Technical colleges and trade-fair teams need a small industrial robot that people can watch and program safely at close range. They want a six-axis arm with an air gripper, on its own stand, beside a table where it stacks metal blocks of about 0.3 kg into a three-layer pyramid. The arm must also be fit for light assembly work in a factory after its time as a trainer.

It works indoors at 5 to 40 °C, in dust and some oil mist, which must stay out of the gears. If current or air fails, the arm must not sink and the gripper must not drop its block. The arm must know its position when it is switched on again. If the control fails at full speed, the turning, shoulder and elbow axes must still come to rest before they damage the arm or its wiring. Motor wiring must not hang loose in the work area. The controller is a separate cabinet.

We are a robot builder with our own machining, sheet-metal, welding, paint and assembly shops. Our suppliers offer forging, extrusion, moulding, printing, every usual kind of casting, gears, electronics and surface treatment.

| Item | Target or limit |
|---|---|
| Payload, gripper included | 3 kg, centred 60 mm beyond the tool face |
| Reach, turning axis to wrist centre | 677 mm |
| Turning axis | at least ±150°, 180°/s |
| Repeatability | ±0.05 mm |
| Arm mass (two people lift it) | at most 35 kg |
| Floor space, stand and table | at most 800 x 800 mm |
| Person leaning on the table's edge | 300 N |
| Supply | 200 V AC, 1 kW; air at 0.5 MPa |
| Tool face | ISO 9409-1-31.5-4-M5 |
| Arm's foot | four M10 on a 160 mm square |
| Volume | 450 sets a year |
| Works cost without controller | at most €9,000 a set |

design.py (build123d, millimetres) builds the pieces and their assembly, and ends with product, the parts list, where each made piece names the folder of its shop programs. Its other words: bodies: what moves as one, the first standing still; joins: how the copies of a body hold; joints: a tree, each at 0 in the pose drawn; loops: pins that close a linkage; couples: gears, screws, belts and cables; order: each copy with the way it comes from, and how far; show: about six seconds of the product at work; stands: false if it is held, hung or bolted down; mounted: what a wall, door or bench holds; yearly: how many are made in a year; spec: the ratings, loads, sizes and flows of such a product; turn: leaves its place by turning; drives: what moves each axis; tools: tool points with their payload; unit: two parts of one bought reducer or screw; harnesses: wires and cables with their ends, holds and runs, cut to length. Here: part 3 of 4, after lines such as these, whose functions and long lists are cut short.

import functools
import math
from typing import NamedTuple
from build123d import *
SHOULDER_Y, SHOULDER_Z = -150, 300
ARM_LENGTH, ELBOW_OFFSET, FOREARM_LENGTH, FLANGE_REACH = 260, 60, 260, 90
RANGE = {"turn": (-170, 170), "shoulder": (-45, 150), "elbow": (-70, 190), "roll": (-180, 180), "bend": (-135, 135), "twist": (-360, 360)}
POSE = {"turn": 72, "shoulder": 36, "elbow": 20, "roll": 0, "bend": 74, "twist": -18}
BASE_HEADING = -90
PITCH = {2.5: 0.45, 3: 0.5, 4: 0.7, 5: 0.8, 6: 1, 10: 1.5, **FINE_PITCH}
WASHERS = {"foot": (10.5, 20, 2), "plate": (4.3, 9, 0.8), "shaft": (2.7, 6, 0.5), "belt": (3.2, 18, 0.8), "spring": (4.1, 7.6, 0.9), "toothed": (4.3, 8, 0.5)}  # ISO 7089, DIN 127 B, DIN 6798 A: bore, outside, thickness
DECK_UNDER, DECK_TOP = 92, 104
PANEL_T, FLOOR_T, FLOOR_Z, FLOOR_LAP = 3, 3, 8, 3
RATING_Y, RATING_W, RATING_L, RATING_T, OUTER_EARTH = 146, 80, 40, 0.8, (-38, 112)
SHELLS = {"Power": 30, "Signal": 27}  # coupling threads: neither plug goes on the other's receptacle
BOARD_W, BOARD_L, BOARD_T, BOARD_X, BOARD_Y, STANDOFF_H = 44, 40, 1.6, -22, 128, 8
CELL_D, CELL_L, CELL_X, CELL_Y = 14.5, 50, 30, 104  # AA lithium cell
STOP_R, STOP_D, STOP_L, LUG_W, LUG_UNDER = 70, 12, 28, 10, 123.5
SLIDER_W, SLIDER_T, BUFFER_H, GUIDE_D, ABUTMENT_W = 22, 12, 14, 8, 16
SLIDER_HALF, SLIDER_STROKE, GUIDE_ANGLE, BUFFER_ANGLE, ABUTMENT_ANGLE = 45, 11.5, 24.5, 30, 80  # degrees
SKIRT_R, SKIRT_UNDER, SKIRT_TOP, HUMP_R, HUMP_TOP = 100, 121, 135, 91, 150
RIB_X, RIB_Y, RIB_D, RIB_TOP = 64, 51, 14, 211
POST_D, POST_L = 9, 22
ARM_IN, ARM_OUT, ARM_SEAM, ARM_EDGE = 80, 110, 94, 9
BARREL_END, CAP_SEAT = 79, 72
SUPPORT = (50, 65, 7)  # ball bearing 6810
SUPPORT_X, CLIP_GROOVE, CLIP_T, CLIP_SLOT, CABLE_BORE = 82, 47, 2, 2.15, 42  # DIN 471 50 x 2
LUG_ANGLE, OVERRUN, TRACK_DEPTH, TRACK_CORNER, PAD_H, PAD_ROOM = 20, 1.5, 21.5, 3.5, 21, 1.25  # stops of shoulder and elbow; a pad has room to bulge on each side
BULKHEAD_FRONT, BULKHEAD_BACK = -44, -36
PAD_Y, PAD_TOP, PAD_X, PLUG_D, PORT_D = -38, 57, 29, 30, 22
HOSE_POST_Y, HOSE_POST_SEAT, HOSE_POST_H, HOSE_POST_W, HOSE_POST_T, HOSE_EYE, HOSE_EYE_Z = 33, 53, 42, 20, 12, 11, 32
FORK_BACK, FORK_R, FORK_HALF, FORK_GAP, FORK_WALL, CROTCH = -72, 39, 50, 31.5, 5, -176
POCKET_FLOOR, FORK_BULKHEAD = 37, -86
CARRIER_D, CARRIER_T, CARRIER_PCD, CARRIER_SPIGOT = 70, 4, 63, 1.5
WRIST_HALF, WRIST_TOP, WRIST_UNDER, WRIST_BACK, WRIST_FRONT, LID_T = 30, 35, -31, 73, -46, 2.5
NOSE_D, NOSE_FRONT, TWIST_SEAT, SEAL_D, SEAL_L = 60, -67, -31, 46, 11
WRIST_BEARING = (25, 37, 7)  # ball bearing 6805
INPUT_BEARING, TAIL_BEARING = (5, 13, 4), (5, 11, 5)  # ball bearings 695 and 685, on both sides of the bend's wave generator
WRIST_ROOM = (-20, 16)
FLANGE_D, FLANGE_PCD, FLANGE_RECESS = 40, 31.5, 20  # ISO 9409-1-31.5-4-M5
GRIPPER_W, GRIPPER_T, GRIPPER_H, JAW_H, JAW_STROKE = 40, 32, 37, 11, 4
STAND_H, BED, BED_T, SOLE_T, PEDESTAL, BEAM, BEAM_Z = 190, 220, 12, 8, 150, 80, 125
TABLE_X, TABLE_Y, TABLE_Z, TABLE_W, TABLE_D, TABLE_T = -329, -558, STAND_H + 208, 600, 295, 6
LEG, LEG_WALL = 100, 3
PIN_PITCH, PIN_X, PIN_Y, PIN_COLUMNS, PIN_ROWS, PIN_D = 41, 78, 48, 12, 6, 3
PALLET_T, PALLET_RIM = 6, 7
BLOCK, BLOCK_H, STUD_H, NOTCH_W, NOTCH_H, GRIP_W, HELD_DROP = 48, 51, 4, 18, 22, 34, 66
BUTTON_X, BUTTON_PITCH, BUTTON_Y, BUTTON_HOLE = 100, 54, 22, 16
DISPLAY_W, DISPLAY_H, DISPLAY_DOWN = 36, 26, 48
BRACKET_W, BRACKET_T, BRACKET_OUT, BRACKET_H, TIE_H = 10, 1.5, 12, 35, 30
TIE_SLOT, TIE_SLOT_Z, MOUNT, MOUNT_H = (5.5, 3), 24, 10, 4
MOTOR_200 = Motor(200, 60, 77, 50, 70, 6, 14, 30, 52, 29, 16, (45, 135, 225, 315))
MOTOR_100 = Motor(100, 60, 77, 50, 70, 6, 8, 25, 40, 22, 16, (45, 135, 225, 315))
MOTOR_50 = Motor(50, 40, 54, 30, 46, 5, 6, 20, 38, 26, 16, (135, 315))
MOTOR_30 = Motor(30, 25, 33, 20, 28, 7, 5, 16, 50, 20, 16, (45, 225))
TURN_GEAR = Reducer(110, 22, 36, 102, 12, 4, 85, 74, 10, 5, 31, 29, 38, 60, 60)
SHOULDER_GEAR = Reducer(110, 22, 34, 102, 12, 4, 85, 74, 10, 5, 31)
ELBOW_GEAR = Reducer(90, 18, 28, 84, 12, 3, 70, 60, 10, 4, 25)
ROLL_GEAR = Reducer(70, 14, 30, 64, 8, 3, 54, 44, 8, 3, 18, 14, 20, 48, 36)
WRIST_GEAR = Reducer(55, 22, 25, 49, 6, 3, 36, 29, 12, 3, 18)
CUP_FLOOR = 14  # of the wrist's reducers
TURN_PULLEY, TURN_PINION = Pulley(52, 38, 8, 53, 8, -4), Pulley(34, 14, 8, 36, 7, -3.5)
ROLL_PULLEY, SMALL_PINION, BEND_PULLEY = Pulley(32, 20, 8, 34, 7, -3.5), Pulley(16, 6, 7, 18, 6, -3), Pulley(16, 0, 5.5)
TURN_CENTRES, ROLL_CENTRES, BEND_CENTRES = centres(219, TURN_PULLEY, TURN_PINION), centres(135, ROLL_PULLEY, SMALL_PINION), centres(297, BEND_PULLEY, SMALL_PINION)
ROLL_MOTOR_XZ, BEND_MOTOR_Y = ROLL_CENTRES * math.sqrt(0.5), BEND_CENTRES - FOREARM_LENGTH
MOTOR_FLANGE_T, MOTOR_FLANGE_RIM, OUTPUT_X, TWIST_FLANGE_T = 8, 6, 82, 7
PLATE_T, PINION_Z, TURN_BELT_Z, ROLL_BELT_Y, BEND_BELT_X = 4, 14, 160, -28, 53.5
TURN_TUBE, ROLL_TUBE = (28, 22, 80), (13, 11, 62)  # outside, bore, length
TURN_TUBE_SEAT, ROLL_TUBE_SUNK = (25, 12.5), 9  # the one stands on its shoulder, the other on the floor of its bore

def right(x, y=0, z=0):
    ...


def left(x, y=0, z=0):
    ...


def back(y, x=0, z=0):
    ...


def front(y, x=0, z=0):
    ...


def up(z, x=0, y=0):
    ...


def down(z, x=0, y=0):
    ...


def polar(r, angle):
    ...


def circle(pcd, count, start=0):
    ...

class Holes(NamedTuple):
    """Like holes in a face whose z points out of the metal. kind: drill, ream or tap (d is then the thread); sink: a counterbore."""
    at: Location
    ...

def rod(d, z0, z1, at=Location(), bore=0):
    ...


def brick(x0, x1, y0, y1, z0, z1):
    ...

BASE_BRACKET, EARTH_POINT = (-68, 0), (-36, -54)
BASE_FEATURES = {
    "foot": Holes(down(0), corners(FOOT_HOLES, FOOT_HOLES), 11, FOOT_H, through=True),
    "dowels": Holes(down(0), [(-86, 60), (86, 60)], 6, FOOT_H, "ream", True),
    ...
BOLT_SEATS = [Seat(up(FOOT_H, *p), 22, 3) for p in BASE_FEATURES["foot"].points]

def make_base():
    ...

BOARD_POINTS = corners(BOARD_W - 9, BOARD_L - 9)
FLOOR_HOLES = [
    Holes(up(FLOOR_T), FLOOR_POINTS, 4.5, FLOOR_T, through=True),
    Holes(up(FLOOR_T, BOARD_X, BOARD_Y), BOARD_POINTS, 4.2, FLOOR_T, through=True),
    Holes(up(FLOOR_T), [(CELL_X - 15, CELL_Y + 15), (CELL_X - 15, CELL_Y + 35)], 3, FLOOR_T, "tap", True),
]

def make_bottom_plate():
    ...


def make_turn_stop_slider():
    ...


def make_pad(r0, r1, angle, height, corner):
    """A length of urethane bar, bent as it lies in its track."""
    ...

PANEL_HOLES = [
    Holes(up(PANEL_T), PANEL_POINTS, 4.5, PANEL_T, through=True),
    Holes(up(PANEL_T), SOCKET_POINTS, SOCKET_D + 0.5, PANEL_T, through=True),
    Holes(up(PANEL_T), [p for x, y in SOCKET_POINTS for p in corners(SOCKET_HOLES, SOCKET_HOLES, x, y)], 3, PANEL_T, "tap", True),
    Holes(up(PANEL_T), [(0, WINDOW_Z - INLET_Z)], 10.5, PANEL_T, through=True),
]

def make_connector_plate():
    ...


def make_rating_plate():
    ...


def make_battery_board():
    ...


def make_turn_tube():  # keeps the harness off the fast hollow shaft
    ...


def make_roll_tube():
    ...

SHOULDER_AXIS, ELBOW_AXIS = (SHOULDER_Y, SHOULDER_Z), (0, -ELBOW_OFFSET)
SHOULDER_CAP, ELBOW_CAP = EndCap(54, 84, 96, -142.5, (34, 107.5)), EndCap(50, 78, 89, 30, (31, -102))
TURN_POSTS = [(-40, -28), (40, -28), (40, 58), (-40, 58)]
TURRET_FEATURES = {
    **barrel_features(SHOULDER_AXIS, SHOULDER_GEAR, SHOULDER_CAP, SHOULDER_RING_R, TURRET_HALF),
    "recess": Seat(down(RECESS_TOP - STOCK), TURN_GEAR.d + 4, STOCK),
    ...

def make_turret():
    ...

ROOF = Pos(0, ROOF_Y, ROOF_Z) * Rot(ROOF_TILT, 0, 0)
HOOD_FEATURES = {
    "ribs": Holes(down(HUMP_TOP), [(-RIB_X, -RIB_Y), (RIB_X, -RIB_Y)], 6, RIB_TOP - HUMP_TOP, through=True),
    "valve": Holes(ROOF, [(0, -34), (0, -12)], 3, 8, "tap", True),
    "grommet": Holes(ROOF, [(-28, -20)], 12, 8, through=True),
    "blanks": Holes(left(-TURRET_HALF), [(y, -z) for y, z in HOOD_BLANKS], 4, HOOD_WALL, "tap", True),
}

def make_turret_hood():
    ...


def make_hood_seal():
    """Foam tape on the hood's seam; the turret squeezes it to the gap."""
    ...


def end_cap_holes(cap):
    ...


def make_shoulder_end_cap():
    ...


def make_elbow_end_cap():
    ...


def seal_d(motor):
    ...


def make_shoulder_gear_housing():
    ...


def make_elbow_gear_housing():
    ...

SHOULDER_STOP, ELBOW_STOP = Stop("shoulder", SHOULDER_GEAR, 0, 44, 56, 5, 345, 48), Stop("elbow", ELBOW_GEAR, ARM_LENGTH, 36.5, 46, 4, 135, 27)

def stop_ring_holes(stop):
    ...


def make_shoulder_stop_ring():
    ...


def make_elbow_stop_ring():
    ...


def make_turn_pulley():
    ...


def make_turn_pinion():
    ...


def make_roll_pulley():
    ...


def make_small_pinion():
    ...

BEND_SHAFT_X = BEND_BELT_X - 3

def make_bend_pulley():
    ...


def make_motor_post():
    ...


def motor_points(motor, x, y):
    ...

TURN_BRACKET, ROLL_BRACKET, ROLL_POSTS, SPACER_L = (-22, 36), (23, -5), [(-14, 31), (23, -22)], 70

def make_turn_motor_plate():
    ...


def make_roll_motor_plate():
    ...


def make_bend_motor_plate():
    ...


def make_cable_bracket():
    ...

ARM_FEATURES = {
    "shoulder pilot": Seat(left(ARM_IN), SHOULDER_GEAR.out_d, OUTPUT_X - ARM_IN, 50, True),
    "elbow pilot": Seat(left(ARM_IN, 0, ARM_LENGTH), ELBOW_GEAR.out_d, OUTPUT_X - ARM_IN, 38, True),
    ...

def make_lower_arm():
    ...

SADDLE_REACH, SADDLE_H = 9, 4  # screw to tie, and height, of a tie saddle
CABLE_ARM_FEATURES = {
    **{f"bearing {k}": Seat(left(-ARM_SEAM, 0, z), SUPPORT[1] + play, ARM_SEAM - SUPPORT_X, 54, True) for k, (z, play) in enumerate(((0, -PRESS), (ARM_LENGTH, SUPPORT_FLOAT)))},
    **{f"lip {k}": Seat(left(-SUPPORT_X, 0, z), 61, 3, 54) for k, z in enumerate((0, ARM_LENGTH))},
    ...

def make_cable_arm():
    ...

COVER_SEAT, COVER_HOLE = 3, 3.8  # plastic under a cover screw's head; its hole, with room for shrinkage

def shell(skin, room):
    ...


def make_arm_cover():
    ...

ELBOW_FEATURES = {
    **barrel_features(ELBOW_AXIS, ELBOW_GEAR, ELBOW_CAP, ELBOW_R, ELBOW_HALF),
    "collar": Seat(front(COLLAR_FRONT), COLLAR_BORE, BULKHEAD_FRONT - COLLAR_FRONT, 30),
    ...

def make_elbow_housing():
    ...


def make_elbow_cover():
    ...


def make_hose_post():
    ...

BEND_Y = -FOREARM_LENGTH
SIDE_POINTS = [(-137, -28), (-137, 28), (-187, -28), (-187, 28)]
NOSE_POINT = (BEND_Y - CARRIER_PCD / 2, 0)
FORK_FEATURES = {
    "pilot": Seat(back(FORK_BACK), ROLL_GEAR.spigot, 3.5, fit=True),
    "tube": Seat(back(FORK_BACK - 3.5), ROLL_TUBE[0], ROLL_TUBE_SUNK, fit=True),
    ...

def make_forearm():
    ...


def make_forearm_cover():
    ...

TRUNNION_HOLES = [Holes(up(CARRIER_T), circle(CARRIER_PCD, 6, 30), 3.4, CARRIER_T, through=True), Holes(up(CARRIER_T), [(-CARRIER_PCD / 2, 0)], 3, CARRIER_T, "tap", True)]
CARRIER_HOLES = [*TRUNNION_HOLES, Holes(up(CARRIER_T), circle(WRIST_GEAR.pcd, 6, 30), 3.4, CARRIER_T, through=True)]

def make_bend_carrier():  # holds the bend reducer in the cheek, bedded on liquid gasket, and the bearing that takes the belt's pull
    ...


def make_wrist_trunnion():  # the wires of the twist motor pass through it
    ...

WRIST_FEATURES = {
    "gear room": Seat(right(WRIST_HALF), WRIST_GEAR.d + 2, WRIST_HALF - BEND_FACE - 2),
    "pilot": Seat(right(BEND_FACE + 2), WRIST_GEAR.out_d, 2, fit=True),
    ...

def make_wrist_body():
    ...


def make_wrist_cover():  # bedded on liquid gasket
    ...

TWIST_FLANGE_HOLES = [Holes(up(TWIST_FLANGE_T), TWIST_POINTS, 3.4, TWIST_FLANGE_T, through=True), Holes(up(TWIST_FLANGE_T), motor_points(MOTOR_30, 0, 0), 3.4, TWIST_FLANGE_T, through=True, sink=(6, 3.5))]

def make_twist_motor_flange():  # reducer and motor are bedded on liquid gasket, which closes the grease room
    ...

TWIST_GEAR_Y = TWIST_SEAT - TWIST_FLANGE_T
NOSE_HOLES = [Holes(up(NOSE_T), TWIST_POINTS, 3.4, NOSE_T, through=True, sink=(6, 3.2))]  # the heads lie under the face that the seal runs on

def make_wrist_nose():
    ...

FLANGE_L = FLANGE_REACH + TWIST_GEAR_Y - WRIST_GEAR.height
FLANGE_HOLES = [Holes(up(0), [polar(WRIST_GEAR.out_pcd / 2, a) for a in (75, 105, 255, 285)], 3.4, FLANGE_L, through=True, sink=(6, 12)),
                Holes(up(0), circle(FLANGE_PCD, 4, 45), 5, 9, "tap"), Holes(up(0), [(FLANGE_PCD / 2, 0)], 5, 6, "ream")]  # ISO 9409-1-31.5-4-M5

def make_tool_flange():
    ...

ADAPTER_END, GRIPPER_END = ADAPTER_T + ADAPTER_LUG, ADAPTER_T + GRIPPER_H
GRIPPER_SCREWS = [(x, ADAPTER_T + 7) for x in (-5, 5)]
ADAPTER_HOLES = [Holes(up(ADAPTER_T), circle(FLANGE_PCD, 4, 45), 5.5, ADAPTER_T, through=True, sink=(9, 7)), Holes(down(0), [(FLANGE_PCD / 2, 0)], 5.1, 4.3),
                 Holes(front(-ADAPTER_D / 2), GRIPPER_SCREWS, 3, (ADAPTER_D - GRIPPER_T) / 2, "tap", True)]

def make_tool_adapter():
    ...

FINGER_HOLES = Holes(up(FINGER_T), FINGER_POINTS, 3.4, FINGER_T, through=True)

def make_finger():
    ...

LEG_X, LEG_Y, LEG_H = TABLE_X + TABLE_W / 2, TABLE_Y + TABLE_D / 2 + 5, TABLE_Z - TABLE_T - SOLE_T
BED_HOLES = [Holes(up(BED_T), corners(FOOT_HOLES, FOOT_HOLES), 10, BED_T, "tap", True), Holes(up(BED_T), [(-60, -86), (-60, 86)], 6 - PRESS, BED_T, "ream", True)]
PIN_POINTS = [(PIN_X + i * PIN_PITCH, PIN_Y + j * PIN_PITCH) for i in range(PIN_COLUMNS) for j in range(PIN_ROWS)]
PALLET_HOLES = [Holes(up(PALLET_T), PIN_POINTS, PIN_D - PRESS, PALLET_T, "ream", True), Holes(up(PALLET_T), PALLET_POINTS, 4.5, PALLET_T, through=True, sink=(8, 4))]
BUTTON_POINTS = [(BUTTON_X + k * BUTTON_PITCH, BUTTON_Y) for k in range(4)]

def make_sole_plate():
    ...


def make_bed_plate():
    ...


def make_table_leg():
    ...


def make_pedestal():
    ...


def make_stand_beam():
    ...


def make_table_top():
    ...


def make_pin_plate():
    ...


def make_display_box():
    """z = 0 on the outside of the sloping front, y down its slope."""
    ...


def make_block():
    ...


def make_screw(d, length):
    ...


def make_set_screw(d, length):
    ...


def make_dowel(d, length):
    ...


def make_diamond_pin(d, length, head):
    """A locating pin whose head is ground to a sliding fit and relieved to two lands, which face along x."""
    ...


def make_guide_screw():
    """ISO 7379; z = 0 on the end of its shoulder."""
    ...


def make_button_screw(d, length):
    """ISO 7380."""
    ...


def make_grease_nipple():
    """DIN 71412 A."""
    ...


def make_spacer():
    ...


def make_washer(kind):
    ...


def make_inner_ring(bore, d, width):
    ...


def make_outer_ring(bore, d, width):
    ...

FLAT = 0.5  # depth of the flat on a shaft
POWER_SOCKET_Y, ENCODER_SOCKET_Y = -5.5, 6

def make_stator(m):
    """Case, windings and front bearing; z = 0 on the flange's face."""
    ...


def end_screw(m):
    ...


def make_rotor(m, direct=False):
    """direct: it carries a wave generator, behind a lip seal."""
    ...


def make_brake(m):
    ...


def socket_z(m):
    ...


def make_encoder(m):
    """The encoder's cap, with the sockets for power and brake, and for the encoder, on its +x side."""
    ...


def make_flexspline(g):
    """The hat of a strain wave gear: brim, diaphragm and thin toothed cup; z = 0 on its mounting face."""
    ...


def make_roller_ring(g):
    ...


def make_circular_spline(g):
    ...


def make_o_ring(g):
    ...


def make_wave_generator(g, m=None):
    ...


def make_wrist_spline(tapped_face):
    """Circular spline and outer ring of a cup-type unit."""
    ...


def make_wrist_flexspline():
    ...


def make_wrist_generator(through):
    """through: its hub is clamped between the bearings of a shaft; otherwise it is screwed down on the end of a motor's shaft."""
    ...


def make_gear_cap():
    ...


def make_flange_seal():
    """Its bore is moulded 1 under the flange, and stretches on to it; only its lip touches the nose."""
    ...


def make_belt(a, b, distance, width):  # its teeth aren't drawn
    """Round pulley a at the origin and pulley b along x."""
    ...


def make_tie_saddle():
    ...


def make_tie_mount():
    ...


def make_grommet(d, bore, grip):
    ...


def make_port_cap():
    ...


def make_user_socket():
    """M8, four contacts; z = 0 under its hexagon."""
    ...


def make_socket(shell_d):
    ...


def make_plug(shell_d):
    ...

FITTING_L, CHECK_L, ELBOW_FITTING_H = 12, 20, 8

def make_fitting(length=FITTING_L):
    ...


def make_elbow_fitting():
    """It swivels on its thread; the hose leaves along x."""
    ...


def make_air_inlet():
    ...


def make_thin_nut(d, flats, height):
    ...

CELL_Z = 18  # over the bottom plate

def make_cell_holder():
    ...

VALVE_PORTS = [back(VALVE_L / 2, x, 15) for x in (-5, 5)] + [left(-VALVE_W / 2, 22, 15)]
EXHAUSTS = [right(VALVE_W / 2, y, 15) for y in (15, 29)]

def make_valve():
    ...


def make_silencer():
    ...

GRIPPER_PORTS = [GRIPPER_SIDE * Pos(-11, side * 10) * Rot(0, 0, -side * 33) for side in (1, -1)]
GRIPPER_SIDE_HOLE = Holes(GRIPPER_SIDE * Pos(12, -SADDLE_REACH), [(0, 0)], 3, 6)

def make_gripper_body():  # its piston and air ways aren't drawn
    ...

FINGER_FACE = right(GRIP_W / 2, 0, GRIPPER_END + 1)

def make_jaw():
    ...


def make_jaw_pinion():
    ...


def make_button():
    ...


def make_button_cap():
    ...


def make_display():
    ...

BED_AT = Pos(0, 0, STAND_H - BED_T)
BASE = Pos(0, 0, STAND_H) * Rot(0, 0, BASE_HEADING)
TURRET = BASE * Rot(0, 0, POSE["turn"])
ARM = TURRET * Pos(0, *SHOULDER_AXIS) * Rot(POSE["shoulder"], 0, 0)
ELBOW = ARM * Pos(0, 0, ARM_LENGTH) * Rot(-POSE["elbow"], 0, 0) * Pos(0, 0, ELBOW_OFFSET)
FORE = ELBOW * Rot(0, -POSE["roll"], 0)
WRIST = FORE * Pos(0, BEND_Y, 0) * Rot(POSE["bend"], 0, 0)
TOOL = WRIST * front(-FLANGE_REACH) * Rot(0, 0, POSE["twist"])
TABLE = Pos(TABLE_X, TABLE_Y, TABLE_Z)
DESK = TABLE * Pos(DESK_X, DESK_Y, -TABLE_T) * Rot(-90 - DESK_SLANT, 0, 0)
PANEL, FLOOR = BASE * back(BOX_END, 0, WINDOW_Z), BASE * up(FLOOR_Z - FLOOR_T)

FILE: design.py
BOARD, HOLDER = FLOOR * Pos(BOARD_X, BOARD_Y, STANDOFF_H), FLOOR * Pos(CELL_X, CELL_Y, FLOOR_T)
SOCKETS, INLET = [PANEL * p for p in PANEL_HOLES[1].places()], PANEL * PANEL_HOLES[3].places()[0]
TURN_PLATE = TURRET * up(HUMP_TOP + POST_L)
ROLL_PLATE = ELBOW * front(BULKHEAD_BACK + POST_L + PLATE_T)
GEAR_AT = {"turn": BASE * up(DECK_TOP), "shoulder": TURRET * right(OUTPUT_X - SHOULDER_GEAR.height, *SHOULDER_AXIS), "elbow": ELBOW * right(OUTPUT_X - ELBOW_GEAR.height, *ELBOW_AXIS),
           "roll": FORE * back(FORK_BACK), "bend": FORE * left(FORK_HALF - CARRIER_T, BEND_Y), "twist": WRIST * front(TWIST_GEAR_Y)}
MOTORS = {"turn": MOTOR_200, "shoulder": MOTOR_200, "elbow": MOTOR_100, "roll": MOTOR_50, "bend": MOTOR_50, "twist": MOTOR_30}
MOTOR_AT = {"turn": TURN_PLATE * down(PLATE_T, 0, -TURN_CENTRES) * Rot(0, 0, -90), "shoulder": GEAR_AT["shoulder"] * up(-MOTOR_FLANGE_T) * Rot(0, 0, -30), "elbow": GEAR_AT["elbow"] * up(-MOTOR_FLANGE_T),
            "roll": ROLL_PLATE * Pos(ROLL_MOTOR_XZ, ROLL_MOTOR_XZ) * Rot(0, 0, 180), "bend": FORE * right(POCKET_FLOOR, BEND_MOTOR_Y), "twist": WRIST * front(TWIST_SEAT) * Rot(0, 0, 90)}
PULLEY_AT = {"turn": TURRET * up(TURN_BELT_Z - 4), "turn motor": TURRET * down(TURN_BELT_Z + 4, 0, -TURN_CENTRES) * Rot(0, 0, -90), "roll": ELBOW * back(ROLL_BELT_Y - 4),
             "roll motor": MOTOR_AT["roll"] * up(PINION_Z), "bend": FORE * right(BEND_SHAFT_X, BEND_Y), "bend motor": MOTOR_AT["bend"] * up(PINION_Z)}
CAP_AT = [TURRET * left(-CAP_SEAT, *SHOULDER_AXIS) * Rot(0, 0, SHOULDER_CAP.clock), ELBOW * left(-CAP_SEAT, *ELBOW_AXIS) * Rot(0, 0, ELBOW_CAP.clock)]
CAP_HOLES = [end_cap_holes(SHOULDER_CAP), end_cap_holes(ELBOW_CAP)]
SUPPORTS = [ARM * left(-SUPPORT_X, 0, z) for z in (0, ARM_LENGTH)]
CARRIER, TRUNNION = FORE * right(FORK_HALF - CARRIER_T, BEND_Y), FORE * left(CARRIER_T - FORK_HALF, BEND_Y)
SIDES = [FORE * right(FORK_HALF), FORE * left(-FORK_HALF)]
JAWS = [TOOL, TOOL * Rot(0, 0, 180)]
EARTH, BRACKET_POST = BASE * down(DECK_UNDER, *EARTH_POINT), ROLL_PLATE * down(0, *ROLL_BRACKET)
BRACKETS = [BASE * down(DECK_UNDER, *BASE_BRACKET), TURN_PLATE * up(PLATE_T, *TURN_BRACKET) * Rot(0, 0, 180), CAP_AT[1] * down(-3, *polar(*ELBOW_CAP.anchor)) * Rot(0, 0, -20),
            BRACKET_POST * up(SPACER_L), CAP_AT[0] * down(-3, *polar(*SHOULDER_CAP.anchor)) * Rot(0, 0, -90 - SHOULDER_CAP.anchor[1])]
COVER_SCREWS = [ARM * p * up(COVER_SEAT) for p in CABLE_ARM_FEATURES["cover"].places()]
HOSE_SCREW, WELL_DEPTH = COVER_SCREWS.pop(3), ARM_OUT - ARM_SEAM - COVER_SEAT  # this one also holds the hoses' saddle, over a spacer
SADDLES = [FORE * FORK_FEATURES["saddle"].places()[0] * Rot(0, 0, 90), *[ARM * p for p in CABLE_ARM_FEATURES["saddles"].places()],
           TOOL * GRIPPER_SIDE_HOLE.at * Rot(0, 0, 90), HOSE_SCREW * up(WELL_DEPTH) * Rot(0, 0, 180)]
STAND_MOUNTS = [TABLE * down(-TABLE_T, 345, 92) * Rot(0, 0, -120), *[right(LEG_X + LEG / 2, LEG_Y - 15, z) * Rot(0, 0, 180) for z in (265, 117)], *[up(SOLE_T, x, y) for x, y in ((55, -345), (92, -205), (98, -70), (103, 55))]]
MOUNTS = [WRIST * right(WRIST_ROOM[0], 18, 28) * Rot(0, 0, -90), *STAND_MOUNTS]
HOSE_POST, VALVE = ELBOW * up(HOSE_POST_SEAT, 0, HOSE_POST_Y), TURRET * ROOF
SLIDER, USER_SOCKET = BASE * up(DECK_TOP) * Rot(0, 0, 270), ELBOW * ELBOW_FEATURES["user"].places()[0]
STOP_AT = {stop: GEAR_AT[stop.joint] * up(stop.gear.ring_h) * Rot(0, 0, stop.clock) for stop in (SHOULDER_STOP, ELBOW_STOP)}
GREASE_HOLES = [ARM * p for p in ARM_FEATURES["grease"].places()]
INPUT_AT, TAIL_AT = CARRIER * up(-CARRIER_SPIGOT), GEAR_AT["bend"] * up(CUP_FLOOR)
SHAFT_WASHER, BELT_WASHER = TAIL_AT * up(TAIL_BEARING[2]), PULLEY_AT["bend"] * up(BEND_PULLEY.width)
APEX = (8.5, 2.5)  # column and row of the pyramid's middle
PILE = [(APEX[0] + i, APEX[1] + j, layer) for layer, steps in enumerate(((-2, 0, 2), (-1, 1))) for i in steps for j in steps]


def seated(link, holes, lift=0):
    """Where the screws of these holes bear: in their counterbores, or `lift` over the face."""
    return [link * p for p in holes.places(lift - (holes.sink[1] if holes.sink else 0))]


def over(washer, places):
    return [p * up(WASHERS[washer][2]) for p in places]


def set_screw_at(name, p, length):
    return PULLEY_AT[name] * right(p.bore / 2 - FLAT + length, 0, p.screw_z)


PLATE_WASHERS = [*[TURN_PLATE * up(PLATE_T, *p) for p in TURN_POSTS], *[ROLL_PLATE * down(0, *p) for p in ROLL_POSTS], *seated(FORE, FORK_FEATURES["plate"], PLATE_T), BRACKET_POST * down(-PLATE_T)]
FOOT_WASHERS = [BASE * seat.at * up(-seat.depth) for seat in BOLT_SEATS]
MOTOR_LUGS = {axis: [MOTOR_AT[axis] * down(-m.flange, *p) for p in motor_points(m, 0, 0)] for axis, m in MOTORS.items()}
HUB_PULLEYS = {"turn": TURN_PULLEY, "turn motor": TURN_PINION, "roll": ROLL_PULLEY, "roll motor": SMALL_PINION, "bend motor": SMALL_PINION}
SCREWS = {  # thread, length, places; all but those of covers and the earth go in with medium thread lock, which also seals the tapped holes into the grease
    "Foot bolt": (10, 25, over("foot", FOOT_WASHERS)),
    "Bottom screw": (4, 10, seated(BASE, BASE_FEATURES["floor"], FLOOR_T)),
    "Panel screw": (4, 10, seated(BASE, BASE_FEATURES["panel"], PANEL_T)),
    "Socket screw": (3, 6, seated(PANEL, PANEL_HOLES[2], 3)),
    "Board screw": (3, 6, [BOARD * up(BOARD_T, *p) for p in BOARD_POINTS]),
    "Holder screw": (3, 6, seated(FLOOR, FLOOR_HOLES[2], 3)),
    "Earth screw": (4, 8, over("toothed", [EARTH])),
    "Turn gear screw": (4, 30, seated(BASE, BASE_FEATURES["gear"], TURN_GEAR.ring_h)),
    "Turret screw": (5, 20, [TURRET * up(HUMP_TOP, *p) for p in TURRET_FEATURES["output"].points]),
    "Post screw": (4, 16, seated(TURRET, TURRET_FEATURES["posts"]) + seated(ELBOW, ELBOW_FEATURES["posts"])),
    "Plate screw": (4, 10, over("plate", PLATE_WASHERS)),
    **{f"{axis.title()} motor screw": (4, length, MOTOR_LUGS[axis]) for axis, length in (("turn", 10), ("shoulder", 12), ("elbow", 12))},
    **{f"{axis.title()} motor screw": (4, 10, over("spring", MOTOR_LUGS[axis])) for axis in ("roll", "bend")},
    "Twist motor screw": (3, 8, seated(MOTOR_AT["twist"], TWIST_FLANGE_HOLES[1])),
    "Shoulder shaft screw with thread lock": (4, 10, [MOTOR_AT["shoulder"] * up(MOTOR_200.shaft_l + 3)]),
    "Elbow shaft screw with thread lock": (3, 10, [MOTOR_AT["elbow"] * up(MOTOR_100.shaft_l + 3)]),
    "Bend shaft screw with thread lock": (2.5, 6, over("shaft", [SHAFT_WASHER])),
    "Twist shaft screw with thread lock": (2.5, 8, [MOTOR_AT["twist"] * up(MOTOR_30.shaft_l + 3)]),
    "Shoulder gear screw": (4, 40, seated(STOP_AT[SHOULDER_STOP], stop_ring_holes(SHOULDER_STOP))),
    "Elbow gear screw": (3, 35, seated(STOP_AT[ELBOW_STOP], stop_ring_holes(ELBOW_STOP))),
    "Shoulder hub screw": (5, 30, seated(ARM, ARM_FEATURES["shoulder"])),
    "Elbow hub screw": (4, 30, seated(ARM, ARM_FEATURES["elbow"])),
    "End cap screw": (4, 10, [p for at, holes in zip(CAP_AT, CAP_HOLES) for p in seated(at, holes[0])]),
    "Hood screw": (5, 70, seated(TURRET, TURRET_FEATURES["hood"], RIB_TOP - HUMP_TOP)),
    "Valve screw": (3, 20, seated(TURRET, HOOD_FEATURES["valve"], 14)),
    "Bracket screw": (4, 6, [p * up(BRACKET_T) for p in BRACKETS]),
    "Saddle screw": (3, 6, [p * up(2) for p in SADDLES[:4]]),
    "Hose saddle screw": (3, 25, [SADDLES[4] * up(2)]),
    "Arm cover screw": (3, 8, COVER_SCREWS),
    "Elbow cover screw": (3, 8, seated(ELBOW, ELBOW_FEATURES["cover"], COVER_SEAT)),
    "Roll gear screw": (3, 20, seated(FORE, FORK_FEATURES["gear"], ROLL_GEAR.ring_h)),
    "Bulkhead screw": (3, 12, [ELBOW * back(BULKHEAD_BACK, *p) for p in ELBOW_FEATURES["output"].points]),
    "Forearm cover screw": (3, 8, [side * up(COVER_SEAT, *p) for side in SIDES for p in SIDE_POINTS]),
    "Cover nose screw": (3, 6, [side * up(COVER_SEAT, *NOSE_POINT) for side in SIDES]),
    "Carrier screw": (3, 10, seated(CARRIER, TRUNNION_HOLES[0]) + seated(TRUNNION, TRUNNION_HOLES[0])),
    "Bend gear screw": (3, 10, seated(CARRIER, CARRIER_HOLES[2])),
    "Wrist screw": (3, 10, [WRIST * left(WRIST_ROOM[1], *p) for p in WRIST_FEATURES["output"].points]),
    "Wrist cover screw": (3, 8, seated(WRIST, WRIST_FEATURES["lid"], LID_T)),
    "Nose screw": (3, 40, seated(GEAR_AT["twist"] * up(WRIST_GEAR.ring_h), NOSE_HOLES[0])),
    "Flange screw": (3, 20, seated(TOOL, FLANGE_HOLES[0])),
    "Adapter screw": (5, 16, seated(TOOL, ADAPTER_HOLES[0])),
    "Gripper screw": (3, 35, [TOOL * back(GRIPPER_T / 2 - 2, *p) for p in GRIPPER_SCREWS]),
    "Finger screw": (3, 10, [p for jaw in JAWS for p in seated(jaw * FINGER_FACE, FINGER_HOLES)]),
    "Pin plate screw": (4, 8, seated(TABLE, PALLET_HOLES[1])),
}


def screws(name):
    d, length, places = SCREWS[name]
    return copies(places, make_screw(d, length))


def copies(places, piece):
    return [place * piece for place in places]


def stop_pads(stop):
    inner, outer, start, end, corner = stop.track
    places = [ARM * right(ARM_IN + TRACK_DEPTH - PAD_H, 0, stop.z) * Rot(0, 0, angle) for angle in (start + stop.pad / 2, end - stop.pad / 2)]
    return copies(places, make_pad(inner + PAD_ROOM, outer - PAD_ROOM, stop.pad, PAD_H, corner - 1))


if __name__ == "__main__":
    assembly = Compound(children=[
        Location() * make_sole_plate(),  # Sole plate-1
        Pos(0, 0, SOLE_T) * make_pedestal(),  # Pedestal-1
        front(-PEDESTAL / 2, LEG_X + 2, BEAM_Z) * make_stand_beam(),  # Stand beam-1
        BED_AT * make_bed_plate(),  # Bed plate-1
        seated(BED_AT, BED_HOLES[1], -BED_T)[0] * make_dowel(6, BED_T + 6),  # Foot dowel-1
        seated(BED_AT, BED_HOLES[1], -BED_T)[1] * make_diamond_pin(6, BED_T + 6, 6),  # Foot diamond pin-1
        BASE * make_base(),  # Base-1
        *copies(FOOT_WASHERS, make_washer("foot")),  # Foot washer
        EARTH * make_washer("toothed"),  # Earth washer-1
        FLOOR * make_bottom_plate(),  # Bottom plate-1
        PANEL * make_connector_plate(),  # Connector plate-1
        SOCKETS[0] * make_socket(SHELLS["Power"]),  # Power socket-1
        SOCKETS[1] * make_socket(SHELLS["Signal"]),  # Signal socket-1
        SOCKETS[0] * make_plug(SHELLS["Power"]),  # Power plug-1
        SOCKETS[1] * make_plug(SHELLS["Signal"]),  # Signal plug-1

        BASE * BASE_FEATURES["rating"].at * make_rating_plate(),  # Rating plate-1
        *copies(seated(BASE, BASE_FEATURES["rating"], RATING_T), make_button_screw(3, 6)),  # Rating plate screw
        *copies(seated(BASE, BASE_FEATURES["earth"]), make_button_screw(4, 8)),  # Bonding screw
        INLET * make_air_inlet(),  # Air inlet-1
        INLET * down(-PANEL_T) * make_thin_nut(10, 16, 5),  # Inlet nut-1
        *copies(seated(FLOOR, FLOOR_HOLES[1], -FLOOR_T), rod(4.2, 0, STANDOFF_H, bore=3)),  # Standoff
        BOARD * make_battery_board(),  # Battery board-1
        HOLDER * make_cell_holder(),  # Battery clip-1
        HOLDER * back(0, 0, CELL_Z) * rod(CELL_D, 0, CELL_L),  # Backup battery-1
        SLIDER * make_turn_stop_slider(),  # Turn stop slider-1
        SLIDER * Pos(STOP_R, 0) * make_dowel(STOP_D, STOP_L),  # Turn stop pin-1
        *copies(seated(BASE, BASE_FEATURES["stop"]), make_guide_screw()),  # Slider screw
        *copies([SLIDER * Rot(0, 0, side * (SLIDER_HALF + BUFFER_ANGLE / 2)) for side in (-1, 1)], make_pad(STOP_R - SLIDER_W / 2, STOP_R + SLIDER_W / 2, BUFFER_ANGLE, BUFFER_H, 6)),  # Turn buffer
        BASE * BASE_FEATURES["tube"].at * up(-TURN_TUBE_SEAT[1]) * make_turn_tube(),  # Turn guide tube-1
        GEAR_AT["turn"] * make_flexspline(TURN_GEAR),  # Turn flexspline-1
        GEAR_AT["turn"] * make_roller_ring(TURN_GEAR),  # Turn crossed roller ring-1
        TURRET * up(DECK_TOP) * make_circular_spline(TURN_GEAR),  # Turn circular spline-1
        TURRET * up(DECK_TOP) * make_wave_generator(TURN_GEAR),  # Turn wave generator-1
        PULLEY_AT["turn"] * make_turn_pulley(),  # Turn pulley-1
        PULLEY_AT["turn motor"] * make_turn_pinion(),  # Turn motor pulley-1
        *copies([set_screw_at(*p, 6) for p in HUB_PULLEYS.items()], make_set_screw(3, 6)),  # Long set screw
        TURRET * up(TURN_BELT_Z) * Rot(0, 0, -90) * make_belt(TURN_PULLEY, TURN_PINION, TURN_CENTRES, 6),  # Turn belt-1
        TURRET * make_turret(),  # Turret-1
        *copies([*[TURRET * up(HUMP_TOP, *p) for p in TURN_POSTS], *[ELBOW * back(BULKHEAD_BACK, *p) for p in ROLL_POSTS]], make_motor_post()),  # Motor post
        BRACKET_POST * make_spacer(),  # Bracket spacer-1
        TURN_PLATE * make_turn_motor_plate(),  # Turn motor plate-1
        *copies(PLATE_WASHERS, make_washer("plate")),  # Plate washer
        *copies(MOTOR_LUGS["roll"] + MOTOR_LUGS["bend"], make_washer("spring")),  # Lock washer
        TURRET * make_turret_hood(),  # Turret hood-1
        TURRET * make_hood_seal(),  # Hood seal-1
        VALVE * make_valve(),  # Gripper valve-1
        TURRET * HOOD_FEATURES["grommet"].places()[0] * make_grommet(12, 7, 10),  # Hood grommet-1
        *copies([VALVE * p for p in VALVE_PORTS[:2]], make_fitting()),  # Air fitting
        VALVE * VALVE_PORTS[2] * make_fitting(CHECK_L),  # Non-return fitting-1
        *copies([VALVE * p for p in EXHAUSTS], make_silencer()),  # Silencer
        *copies([TOOL * p for p in GRIPPER_PORTS], make_elbow_fitting()),  # Swivel fitting
        MOTOR_AT["shoulder"] * make_shoulder_gear_housing(),  # Shoulder gear housing-1
        MOTOR_AT["shoulder"] * rod(seal_d(MOTOR_200), 3.5, 7.5, bore=MOTOR_200.shaft),  # Shoulder oil seal-1
        GEAR_AT["shoulder"] * make_flexspline(SHOULDER_GEAR),  # Shoulder flexspline-1
        GEAR_AT["shoulder"] * make_roller_ring(SHOULDER_GEAR),  # Shoulder crossed roller ring-1
        ARM * right(OUTPUT_X - SHOULDER_GEAR.height) * make_circular_spline(SHOULDER_GEAR),  # Shoulder circular spline-1
        MOTOR_AT["shoulder"] * up(MOTOR_FLANGE_T) * make_wave_generator(SHOULDER_GEAR, MOTOR_200),  # Shoulder wave generator-1
        CAP_AT[0] * make_shoulder_end_cap(),  # Shoulder end cap-1
        CAP_AT[1] * make_elbow_end_cap(),  # Elbow end cap-1
        STOP_AT[SHOULDER_STOP] * make_shoulder_stop_ring(),  # Shoulder stop ring-1
        STOP_AT[ELBOW_STOP] * make_elbow_stop_ring(),  # Elbow stop ring-1
        *stop_pads(SHOULDER_STOP),  # Shoulder stop pad
        *stop_pads(ELBOW_STOP),  # Elbow stop pad
        ARM * right(OUTPUT_X - 0.25) * make_o_ring(SHOULDER_GEAR),  # Shoulder O-ring-1
        ARM * right(OUTPUT_X - 0.25, 0, ARM_LENGTH) * make_o_ring(ELBOW_GEAR),  # Elbow O-ring-1
        *copies(GREASE_HOLES[::2], make_grease_nipple()),  # Grease nipple
        *copies(GREASE_HOLES[1::2], make_set_screw(6, 6)),  # Vent plug
        *copies(SUPPORTS, make_inner_ring(*SUPPORT)),  # Arm bearing inner ring
        *copies(SUPPORTS, make_outer_ring(*SUPPORT)),  # Arm bearing outer ring
        *copies([p * up(SUPPORT[2]) for p in SUPPORTS], shell(rod(56, 0, CLIP_T, bore=CLIP_GROOVE), brick(0, 30, -3, 3, 0, CLIP_T))),  # Retaining ring
        ARM * make_lower_arm(),  # Lower arm-1
        ARM * make_cable_arm(),  # Cable arm-1
        ARM * make_arm_cover(),  # Arm cover-1
        HOSE_SCREW * rod(6, 0, WELL_DEPTH, bore=3.2),  # Saddle spacer-1
        ELBOW * make_elbow_housing(),  # Elbow housing-1
        ELBOW * make_elbow_cover(),  # Elbow cover-1
        ELBOW * up(PAD_TOP, 0, PAD_Y) * make_port_cap(),  # Port cap-1
        *copies(seated(TURRET, HOOD_FEATURES["blanks"]) + seated(ELBOW, ELBOW_FEATURES["blanks"]), make_button_screw(4, 5)),  # Blanking screw
        USER_SOCKET * make_user_socket(),  # User socket-1
        HOSE_POST * make_hose_post(),  # Hose post-1
        HOSE_POST * right(-HOSE_POST_T / 2, 0, HOSE_EYE_Z) * rod(HOSE_EYE, 0, HOSE_POST_T, bore=8),  # Hose bush-1
        HOSE_POST * up(-7) * make_dowel(6, 16),  # Post stud-1
        MOTOR_AT["elbow"] * make_elbow_gear_housing(),  # Elbow gear housing-1
        MOTOR_AT["elbow"] * rod(seal_d(MOTOR_100), 3.5, 7.5, bore=MOTOR_100.shaft),  # Elbow oil seal-1
        GEAR_AT["elbow"] * make_flexspline(ELBOW_GEAR),  # Elbow flexspline-1
        GEAR_AT["elbow"] * make_roller_ring(ELBOW_GEAR),  # Elbow crossed roller ring-1
        ARM * right(OUTPUT_X - ELBOW_GEAR.height, 0, ARM_LENGTH) * make_circular_spline(ELBOW_GEAR),  # Elbow circular spline-1
        GEAR_AT["elbow"] * make_wave_generator(ELBOW_GEAR, MOTOR_100),  # Elbow wave generator-1
        GEAR_AT["roll"] * make_flexspline(ROLL_GEAR),  # Roll flexspline-1
        GEAR_AT["roll"] * make_roller_ring(ROLL_GEAR),  # Roll crossed roller ring-1
        ELBOW * back(FORK_BACK) * Rot(0, 0, 22.5) * make_circular_spline(ROLL_GEAR),  # Roll circular spline-1
        ELBOW * back(FORK_BACK) * make_wave_generator(ROLL_GEAR),  # Roll wave generator-1
        PULLEY_AT["roll"] * make_roll_pulley(),  # Roll pulley-1
        *copies([PULLEY_AT["roll motor"], PULLEY_AT["bend motor"]], make_small_pinion()),  # Small motor pulley
        PULLEY_AT["bend"] * make_bend_pulley(),  # Bend pulley-1
        BELT_WASHER * make_washer("belt"),  # Belt washer-1
        *copies(over("belt", [BELT_WASHER]), make_button_screw(3, 5)),  # Belt washer screw
        SHAFT_WASHER * make_washer("shaft"),  # Shaft washer-1
        INPUT_AT * make_inner_ring(*INPUT_BEARING),  # Input bearing inner ring-1
        INPUT_AT * make_outer_ring(*INPUT_BEARING),  # Input bearing outer ring-1
        TAIL_AT * make_inner_ring(*TAIL_BEARING),  # Tail bearing inner ring-1
        TAIL_AT * make_outer_ring(*TAIL_BEARING),  # Tail bearing outer ring-1
        ELBOW * front(ROLL_BELT_Y) * Rot(0, 0, 45) * make_belt(ROLL_PULLEY, SMALL_PINION, ROLL_CENTRES, 6),  # Roll belt-1
        ROLL_PLATE * make_roll_motor_plate(),  # Roll motor plate-1
        FORE * make_forearm(),  # Forearm-1
        FORE * FORK_FEATURES["tube"].at * up(-ROLL_TUBE_SUNK) * make_roll_tube(),  # Roll guide tube-1
        FORE * front(FORK_BULKHEAD) * make_grommet(ROLL_TUBE[1], 7.5, 6),  # Roll grommet-1
        *copies(SIDES, make_forearm_cover()),  # Forearm cover
        MOTOR_AT["bend"] * make_bend_motor_plate(),  # Bend motor plate-1
        FORE * right(BEND_BELT_X, BEND_Y) * make_belt(BEND_PULLEY, SMALL_PINION, BEND_CENTRES, 4),  # Bend belt-1
        CARRIER * make_bend_carrier(),  # Bend carrier-1
        GEAR_AT["bend"] * make_wrist_spline(True),  # Bend circular spline-1
        WRIST * left(FORK_HALF - CARRIER_T) * make_wrist_flexspline(),  # Bend flexspline-1
        GEAR_AT["bend"] * make_wrist_generator(True),  # Bend wave generator-1
        TRUNNION * make_wrist_trunnion(),  # Wrist trunnion-1
        WRIST * right(-WRIST_HALF) * make_inner_ring(*WRIST_BEARING),  # Wrist bearing inner ring-1
        WRIST * right(-WRIST_HALF) * make_outer_ring(*WRIST_BEARING),  # Wrist bearing outer ring-1
        WRIST * make_wrist_body(),  # Wrist body-1
        WRIST * up(WRIST_TOP) * make_wrist_cover(),  # Wrist cover-1
        MOTOR_AT["twist"] * make_twist_motor_flange(),  # Twist motor flange-1
        GEAR_AT["twist"] * make_wrist_spline(False),  # Twist circular spline-1
        TOOL * up(-FLANGE_L - WRIST_GEAR.height) * make_wrist_flexspline(),  # Twist flexspline-1
        MOTOR_AT["twist"] * up(TWIST_FLANGE_T) * make_wrist_generator(False),  # Twist wave generator-1
        GEAR_AT["twist"] * up(WRIST_GEAR.ring_h) * make_wrist_nose(),  # Wrist nose-1
        TOOL * make_tool_flange(),  # Tool flange-1
        WRIST * front(NOSE_FRONT) * make_flange_seal(),  # Flange seal-1
        TOOL * up(-FLANGE_L) * make_gear_cap(),  # Twist gear cap-1
        TOOL * up(-6, FLANGE_PCD / 2) * make_dowel(5, 10),  # Flange dowel-1
        TOOL * make_tool_adapter(),  # Tool adapter-1
        TOOL * make_gripper_body(),  # Gripper body-1
        TOOL * up(GRIPPER_END) * make_jaw_pinion(),  # Gripper pinion-1
        JAWS[0] * make_jaw(),  # Right jaw-1
        JAWS[1] * make_jaw(),  # Left jaw-1
        *copies([jaw * FINGER_FACE for jaw in JAWS], make_finger()),  # Finger
        MOTOR_AT["turn"] * make_stator(MOTOR_200),  # Turn motor stator-1
        MOTOR_AT["turn"] * make_rotor(MOTOR_200),  # Turn motor rotor-1
        MOTOR_AT["turn"] * make_brake(MOTOR_200),  # Turn brake-1
        MOTOR_AT["turn"] * make_encoder(MOTOR_200),  # Turn encoder-1
        MOTOR_AT["shoulder"] * make_stator(MOTOR_200),  # Shoulder motor stator-1
        MOTOR_AT["shoulder"] * make_rotor(MOTOR_200, True),  # Shoulder motor rotor-1
        MOTOR_AT["shoulder"] * make_brake(MOTOR_200),  # Shoulder brake-1
        MOTOR_AT["shoulder"] * make_encoder(MOTOR_200),  # Shoulder encoder-1
        MOTOR_AT["elbow"] * make_stator(MOTOR_100),  # Elbow motor stator-1
        MOTOR_AT["elbow"] * make_rotor(MOTOR_100, True),  # Elbow motor rotor-1
        MOTOR_AT["elbow"] * make_brake(MOTOR_100),  # Elbow brake-1
        MOTOR_AT["elbow"] * make_encoder(MOTOR_100),  # Elbow encoder-1
        MOTOR_AT["roll"] * make_stator(MOTOR_50),  # Roll motor stator-1
        MOTOR_AT["roll"] * make_rotor(MOTOR_50),  # Roll motor rotor-1
        MOTOR_AT["roll"] * make_brake(MOTOR_50),  # Roll brake-1
        MOTOR_AT["roll"] * make_encoder(MOTOR_50),  # Roll encoder-1
        MOTOR_AT["bend"] * make_stator(MOTOR_50),  # Bend motor stator-1
        MOTOR_AT["bend"] * make_rotor(MOTOR_50),  # Bend motor rotor-1
        MOTOR_AT["bend"] * make_brake(MOTOR_50),  # Bend brake-1
        MOTOR_AT["bend"] * make_encoder(MOTOR_50),  # Bend encoder-1
        MOTOR_AT["twist"] * make_stator(MOTOR_30),  # Twist motor stator-1
        MOTOR_AT["twist"] * make_rotor(MOTOR_30, True),  # Twist motor rotor-1
        MOTOR_AT["twist"] * make_brake(MOTOR_30),  # Twist brake-1
        MOTOR_AT["twist"] * make_encoder(MOTOR_30),  # Twist encoder-1
        *copies(BRACKETS, make_cable_bracket()),  # Cable bracket
        *copies(SADDLES, make_tie_saddle()),  # Tie saddle
        *copies(MOUNTS, make_tie_mount()),  # Tie mount
        Pos(LEG_X, LEG_Y, SOLE_T) * make_table_leg(),  # Table leg-1
        TABLE * up(-TABLE_T) * make_table_top(),  # Table top-1
        DESK * make_display_box(),  # Display box-1
        DESK * Pos(0, DISPLAY_DOWN) * make_display(),  # Display-1
        *copies([TABLE * Pos(*p) for p in BUTTON_POINTS], make_button()),  # Button
        *copies([TABLE * down(-TABLE_T, *p) for p in BUTTON_POINTS], rod(20, 0, 5, bore=BUTTON_HOLE)),  # Button ring
        TABLE * Pos(*BUTTON_POINTS[0]) * make_button_cap(),  # White lens-1
        TABLE * Pos(*BUTTON_POINTS[1]) * make_button_cap(),  # Yellow lens-1
        TABLE * Pos(*BUTTON_POINTS[2]) * make_button_cap(),  # Red lens-1
        TABLE * Pos(*BUTTON_POINTS[3]) * make_button_cap(),  # Blue lens-1
        TABLE * make_pin_plate(),  # Pin plate-1
        *copies([TABLE * Pos(*p) for p in PIN_POINTS], make_dowel(PIN_D, 12)),  # Locating pin
        *copies([*[TABLE * Pos(PIN_X + i * PIN_PITCH, PIN_Y + j * PIN_PITCH, PALLET_T + k * BLOCK_H) for i, j, k in PILE], TOOL * down(HELD_DROP + BLOCK_H)], make_block()),  # Block
        *screws("Foot bolt"),  # Foot bolt
        *screws("Bottom screw"),  # Bottom screw
        *screws("Panel screw"),  # Panel screw
        *screws("Socket screw"),  # Socket screw
        *screws("Board screw"),  # Board screw
        *screws("Holder screw"),  # Holder screw
        *screws("Earth screw"),  # Earth screw
        *screws("Turn gear screw"),  # Turn gear screw
        *screws("Turret screw"),  # Turret screw
        *screws("Post screw"),  # Post screw
        *screws("Plate screw"),  # Plate screw
        *screws("Turn motor screw"),  # Turn motor screw
        *screws("Shoulder motor screw"),  # Shoulder motor screw
        *screws("Elbow motor screw"),  # Elbow motor screw
        *screws("Roll motor screw"),  # Roll motor screw
        *screws("Bend motor screw"),  # Bend motor screw
        *screws("Twist motor screw"),  # Twist motor screw
        *screws("Shoulder shaft screw with thread lock"),  # Shoulder shaft screw with thread lock
        *screws("Elbow shaft screw with thread lock"),  # Elbow shaft screw with thread lock
        *screws("Bend shaft screw with thread lock"),  # Bend shaft screw with thread lock
        *screws("Twist shaft screw with thread lock"),  # Twist shaft screw with thread lock
        *screws("Shoulder gear screw"),  # Shoulder gear screw
        *screws("Elbow gear screw"),  # Elbow gear screw
        *screws("Shoulder hub screw"),  # Shoulder hub screw
        *screws("Elbow hub screw"),  # Elbow hub screw
        *screws("End cap screw"),  # End cap screw
        *screws("Hood screw"),  # Hood screw
        *screws("Valve screw"),  # Valve screw
        *screws("Bracket screw"),  # Bracket screw
        *screws("Saddle screw"),  # Saddle screw
        *screws("Hose saddle screw"),  # Hose saddle screw
        *screws("Arm cover screw"),  # Arm cover screw
        *screws("Elbow cover screw"),  # Elbow cover screw
        *screws("Roll gear screw"),  # Roll gear screw
        *screws("Bulkhead screw"),  # Bulkhead screw
        *screws("Forearm cover screw"),  # Forearm cover screw
        *screws("Cover nose screw"),  # Cover nose screw
        *screws("Carrier screw"),  # Carrier screw
        *screws("Bend gear screw"),  # Bend gear screw
        *screws("Wrist screw"),  # Wrist screw
        *screws("Wrist cover screw"),  # Wrist cover screw
        *screws("Nose screw"),  # Nose screw
        *screws("Flange screw"),  # Flange screw
        *screws("Adapter screw"),  # Adapter screw
        *screws("Gripper screw"),  # Gripper screw
        *screws("Finger screw"),  # Finger screw
        *screws("Pin plate screw"),  # Pin plate screw
    ])


# ================================================================ product
def point(place, x=0, y=0, z=0):
    return [round(v, 3) for v in (place * Pos(x, y, z)).position]


def way(place, x=0, y=0, z=0):
    return [round(v, 6) for v in ((place * Pos(x, y, z)).position - place.position).normalized()]


def some(name, first=1, last=None):
    return [f"{name}-{k}" for k in range(first, (last or len(SCREWS[name][2])) + 1)]


def tapped(*groups):
    return [{"male": False, "d": h.d, "pitch": PITCH[h.d], "from": point(p), "to": point(p, z=-h.depth)} for h in groups for p in h.places()]


def thread(male, d, pitch, z0, z1):
    return [{"male": male, "d": d, "pitch": pitch, "from": [0, 0, z0], "to": [0, 0, z1]}]


def made(folder, material, finish, **more):
    return {"folder": folder, "material": material, "finish": finish, **more}


def bought(name, finish, material, grams, **more):
    return {"bought": name, "finish": finish, "material": material, "grams": grams, **more}


WHITE, WHITE_PLASTIC, GREY, BLUE = "#eeeee4 paint", "#eeeee4 plastic", "#66686c paint", "#3f80ad paint"
CAST, BAR, STEEL, SHEET, ALLOY = "aluminium A356", "aluminium 6061-T6", "mild steel S235", "steel DC01", "alloy steel 42CrMo4"  # the foundry ages the castings to T6; that step isn't listed
MOTOR_DATA = {200: (0.64, 0.64, (520, 190, 300, 70)), 100: (0.32, 0.32, (390, 120, 220, 70)), 50: (0.16, 0.16, (220, 60, 170, 45)), 30: (0.095, 0.095, (120, 30, 60, 25))}  # N m, brake N m, grams


def motor_pieces(axis):
    m, (torque, brake, grams) = MOTORS[axis], MOTOR_DATA[MOTORS[axis].watts]
    name = f"AC servo motor 200 V {m.watts} W {torque} N m, {m.frame} frame, with 24 V brake {brake} N m and absolute encoder ({axis})"
    face = {"threads": tapped(Holes(up(0), motor_points(m, 0, 0), 3, 6))} if m is MOTOR_30 else {}
    end = {"threads": tapped(Holes(up(m.shaft_l), [(0, 0)], end_screw(m), 8))} if axis in ("shoulder", "elbow", "twist") else {}
    return {f"{axis.title()} motor stator": bought(name, "black paint", BAR, grams[0], **face), f"{axis.title()} motor rotor": bought(name, "steel", "steel C45", grams[1], **end),
            f"{axis.title()} brake": bought(name, "blackened steel", "steel C45", grams[2]), f"{axis.title()} encoder": bought(name, "#8c1c1c plastic", "PBT-GF30", grams[3])}


def gear_pieces(axis, g, kind, grams):
    name = f"strain wave reducer {kind} with crossed roller bearing and lip seal"
    return {f"{axis} flexspline": bought(name, "steel", ALLOY, grams[0]), f"{axis} crossed roller ring": bought(name, "blackened steel", "bearing steel 100Cr6", grams[1]),
            f"{axis} circular spline": bought(name, "steel", ALLOY, grams[2], threads=tapped(Holes(up(g.height), circle(g.out_pcd, g.out_count), g.out_screw, 11))),
            f"{axis} wave generator": bought(name, "steel", ALLOY, grams[3])}


def wrist_gear_pieces(axis, kind, **holes):
    name, g = f"strain wave reducer {kind} with crossed roller bearing and lip seal", WRIST_GEAR
    return {f"{axis} circular spline": bought(name, "blackened steel", ALLOY, 180, **holes), f"{axis} wave generator": bought(name, "steel", ALLOY, 50),
            f"{axis} flexspline": bought(name, "steel", ALLOY, 120, threads=tapped(Holes(up(g.height), circle(g.out_pcd, g.out_count, 15), 3, 7)))}


def motor(axis):
    """The standing parts of a motor."""
    return [f"{axis} motor stator-1", f"{axis} brake-1", f"{axis} encoder-1"]


def whole_motor(axis):
    return [*motor(axis), f"{axis} motor rotor-1"]


def hat(axis):
    return [f"{axis} flexspline-1", f"{axis} crossed roller ring-1"]


def whole_gear(axis):
    return [*(hat(axis)[:1] if axis in ("Bend", "Twist") else hat(axis)), f"{axis} circular spline-1", f"{axis} wave generator-1"]


def bearing(name, k=1):
    return [f"{name} bearing {ring} ring-{k}" for ring in ("inner", "outer")]


def put(names, place=None, travel=40, x=0, y=0, z=0):
    """A step of assembly: the copies come from that side of `place`."""
    step = {"put": [names] if isinstance(names, str) else names}
    return {**step, "from": way(place, x, y, z), "travel": travel} if place is not None else step


def group(name, *steps):
    return {"group": name, "steps": list(steps)}


def belt_motor_group(axis, pulley_copy, set_screw, washers=(), *more):
    at = MOTOR_AT[axis.lower()]
    fasteners = [put(names, at, 90, z=-1) for names in (washers, some(f"{axis} motor screw")) if names]
    return group(f"{axis} motor", put(f"{axis} motor plate-1"), put(whole_motor(axis), at, z=-1), *fasteners, put(pulley_copy, at, z=1), put(set_screw, at, x=1), *more)


def barrel_drive_group(axis):
    at = MOTOR_AT[axis.lower()]
    return group(f"{axis} drive", put(f"{axis} gear housing-1"), put(f"{axis} oil seal-1", at, z=1), put(whole_motor(axis), at, z=-1), put(some(f"{axis} motor screw"), at, 110, z=-1),
                 put(whole_gear(axis), at, z=1), put(f"{axis} shaft screw with thread lock-1", at, z=1))


def hinge(name, on, moves, place):
    limits = {"range": [end - POSE[name] for end in RANGE[name]]} if name in RANGE else {}
    return {"name": name, "type": "hinge", "on": on, "moves": moves, "at": point(place), "axis": way(place, z=1), **limits}


def unit(axis, follows, ratio):
    return {"follows": follows, "drive": axis.lower(), "ratio": ratio, "between": [f"{axis} wave generator-1", f"{axis} {'circular spline' if axis in ('Turn', 'Shoulder') else 'flexspline'}-1"], "unit": True}


def carry(column, row, height):
    x, y = TABLE_X + PIN_X + column * PIN_PITCH, TABLE_Y + PIN_Y + row * PIN_PITCH
    out, rise = math.hypot(x, y) + SHOULDER_Y, TABLE_Z + PALLET_T + height + BLOCK_H + HELD_DROP + FLANGE_REACH - STAND_H - SHOULDER_Z
    span, upper = math.hypot(out, rise), math.hypot(FOREARM_LENGTH, ELBOW_OFFSET)
    lean = math.atan2(out, rise) - math.acos((ARM_LENGTH**2 + span**2 - upper**2) / (2 * ARM_LENGTH * span))
    dip = math.atan2(ELBOW_OFFSET, FOREARM_LENGTH) - math.atan2(rise - ARM_LENGTH * math.cos(lean), out - ARM_LENGTH * math.sin(lean))
    yaw, lean, dip = map(math.degrees, (math.atan2(x, -y), lean, dip))
    angles = {"turn": yaw - BASE_HEADING, "shoulder": lean, "elbow": lean - dip, "roll": 0, "bend": 90 - dip, "twist": yaw}
    return {axis: round(angle - POSE[axis], 3) for axis, angle in angles.items()}


GRIPPER = "rack and pinion parallel gripper cylinder, pneumatic, bore 20, 0.5 MPa, stroke 10"  # the block stops each jaw 1 short of its closed end
BUTTON = "push button 16 mm 24 V with lens"
CONTACTS = {"Power": ("male", "female"), "Signal": ("female", "male")}  # of the receptacle, and of its plug
LENSES = {"White": "#e8ece4", "Yellow": "#f4cf10", "Red": "#e02848", "Blue": "#10a4e0"}
WORLD = Location()
ARM_PADS = [*some("Shoulder stop pad", 1, 2), *some("Elbow stop pad", 1, 2)]

# ---------------------------------------------------------------- wiring
# The controller's cabinet holds the mains breaker, the six current-limited servo amplifiers, the fused 24 V and 5 V supplies and the two-channel stop circuit, which cuts the amplifiers and lets the brakes close. A watch on the encoders, apart from the control, opens that circuit when turn, shoulder or elbow nears its end too fast to brake.
#   200 V three-phase, one amplifier a motor, by the power cable and its socket: 1.6 A (5 A peak) at 200 W, 0.9 A at 100 W, 0.6 A at 50 W, 0.5 A at 30 W
#   24 V brake outputs, by the same cable: 0.35 A each at most
#   5 V encoder supply, 0.15 A each, and a serial pair to each amplifier, twisted together in a screen that has its own pin in every plug, by the signal cable and its socket
#   3.6 V encoder backup, under 1 mA, from the cell through the battery board
#   24 V valve output, 0.05 A, by the signal cable; air at 0.5 MPa from the inlet to the valve, and from there to both sides of the gripper's piston
#   four spare wires for a tool, 24 V 1 A, by the signal cable to the capped socket on the elbow housing
#   24 V inputs of the table's four buttons, and the supply and count line of its display, by the table cable
# Every wire has a sleeve with its net at both ends. The earth cores are AWG18: 0.08 ohm from the power socket to the twist motor, with the contacts.
def end(on, by, place, **more):
    return {"on": on, "by": by, "at": point(place), "out": way(place, z=1), **more}


def spot(place, **more):
    """A hold or breakout; the bundle runs along z of `place`."""
    return {"at": point(place), "along": way(place, z=1), **more}


def mounted(k, d):
    """A bundle of that diameter, tied on a tie mount."""
    return spot(MOUNTS[k - 1] * back(0, 0, MOUNT_H + d / 2), tie=f"Tie mount-{k}")


def saddled(k, d, side=back):
    """The same on a screwed saddle."""
    return spot(SADDLES[k - 1] * side(0, SADDLE_REACH, SADDLE_H + d / 2), tie=f"Tie saddle-{k}")


def breakout(body, link, at, along):
    return spot(link * Location(Plane(at, z_dir=along)), body=body)


def cups(copy, place, count):
    """The solder cups behind a receptacle."""
    grid = sorted(((x - 3) * 3.4, (y - 3) * 3.4) for x in range(7) for y in range(7) if math.hypot(x - 3, y - 3) < 3.3)
    rear = place * down(-10)
    return end(copy, "solder", rear, pins={str(k + 1): point(rear, *grid[k]) for k in range(count)})


def motor_ends(axis):
    m, copy = MOTORS[axis], f"{axis.title()} encoder-1"
    return {f"{axis} {kind}": end(copy, plug, MOTOR_AT[axis] * right(m.frame / 2, y, socket_z(m)), row=way(MOTOR_AT[axis], y=1), fitted_in_place=axis in ("bend", "twist"), keyed=f"sleeve marked {axis}")
            for kind, plug, y in (("power", "Micro-Fit 2x3", POWER_SOCKET_Y), ("encoder", "JST GH 7", ENCODER_SOCKET_Y))}
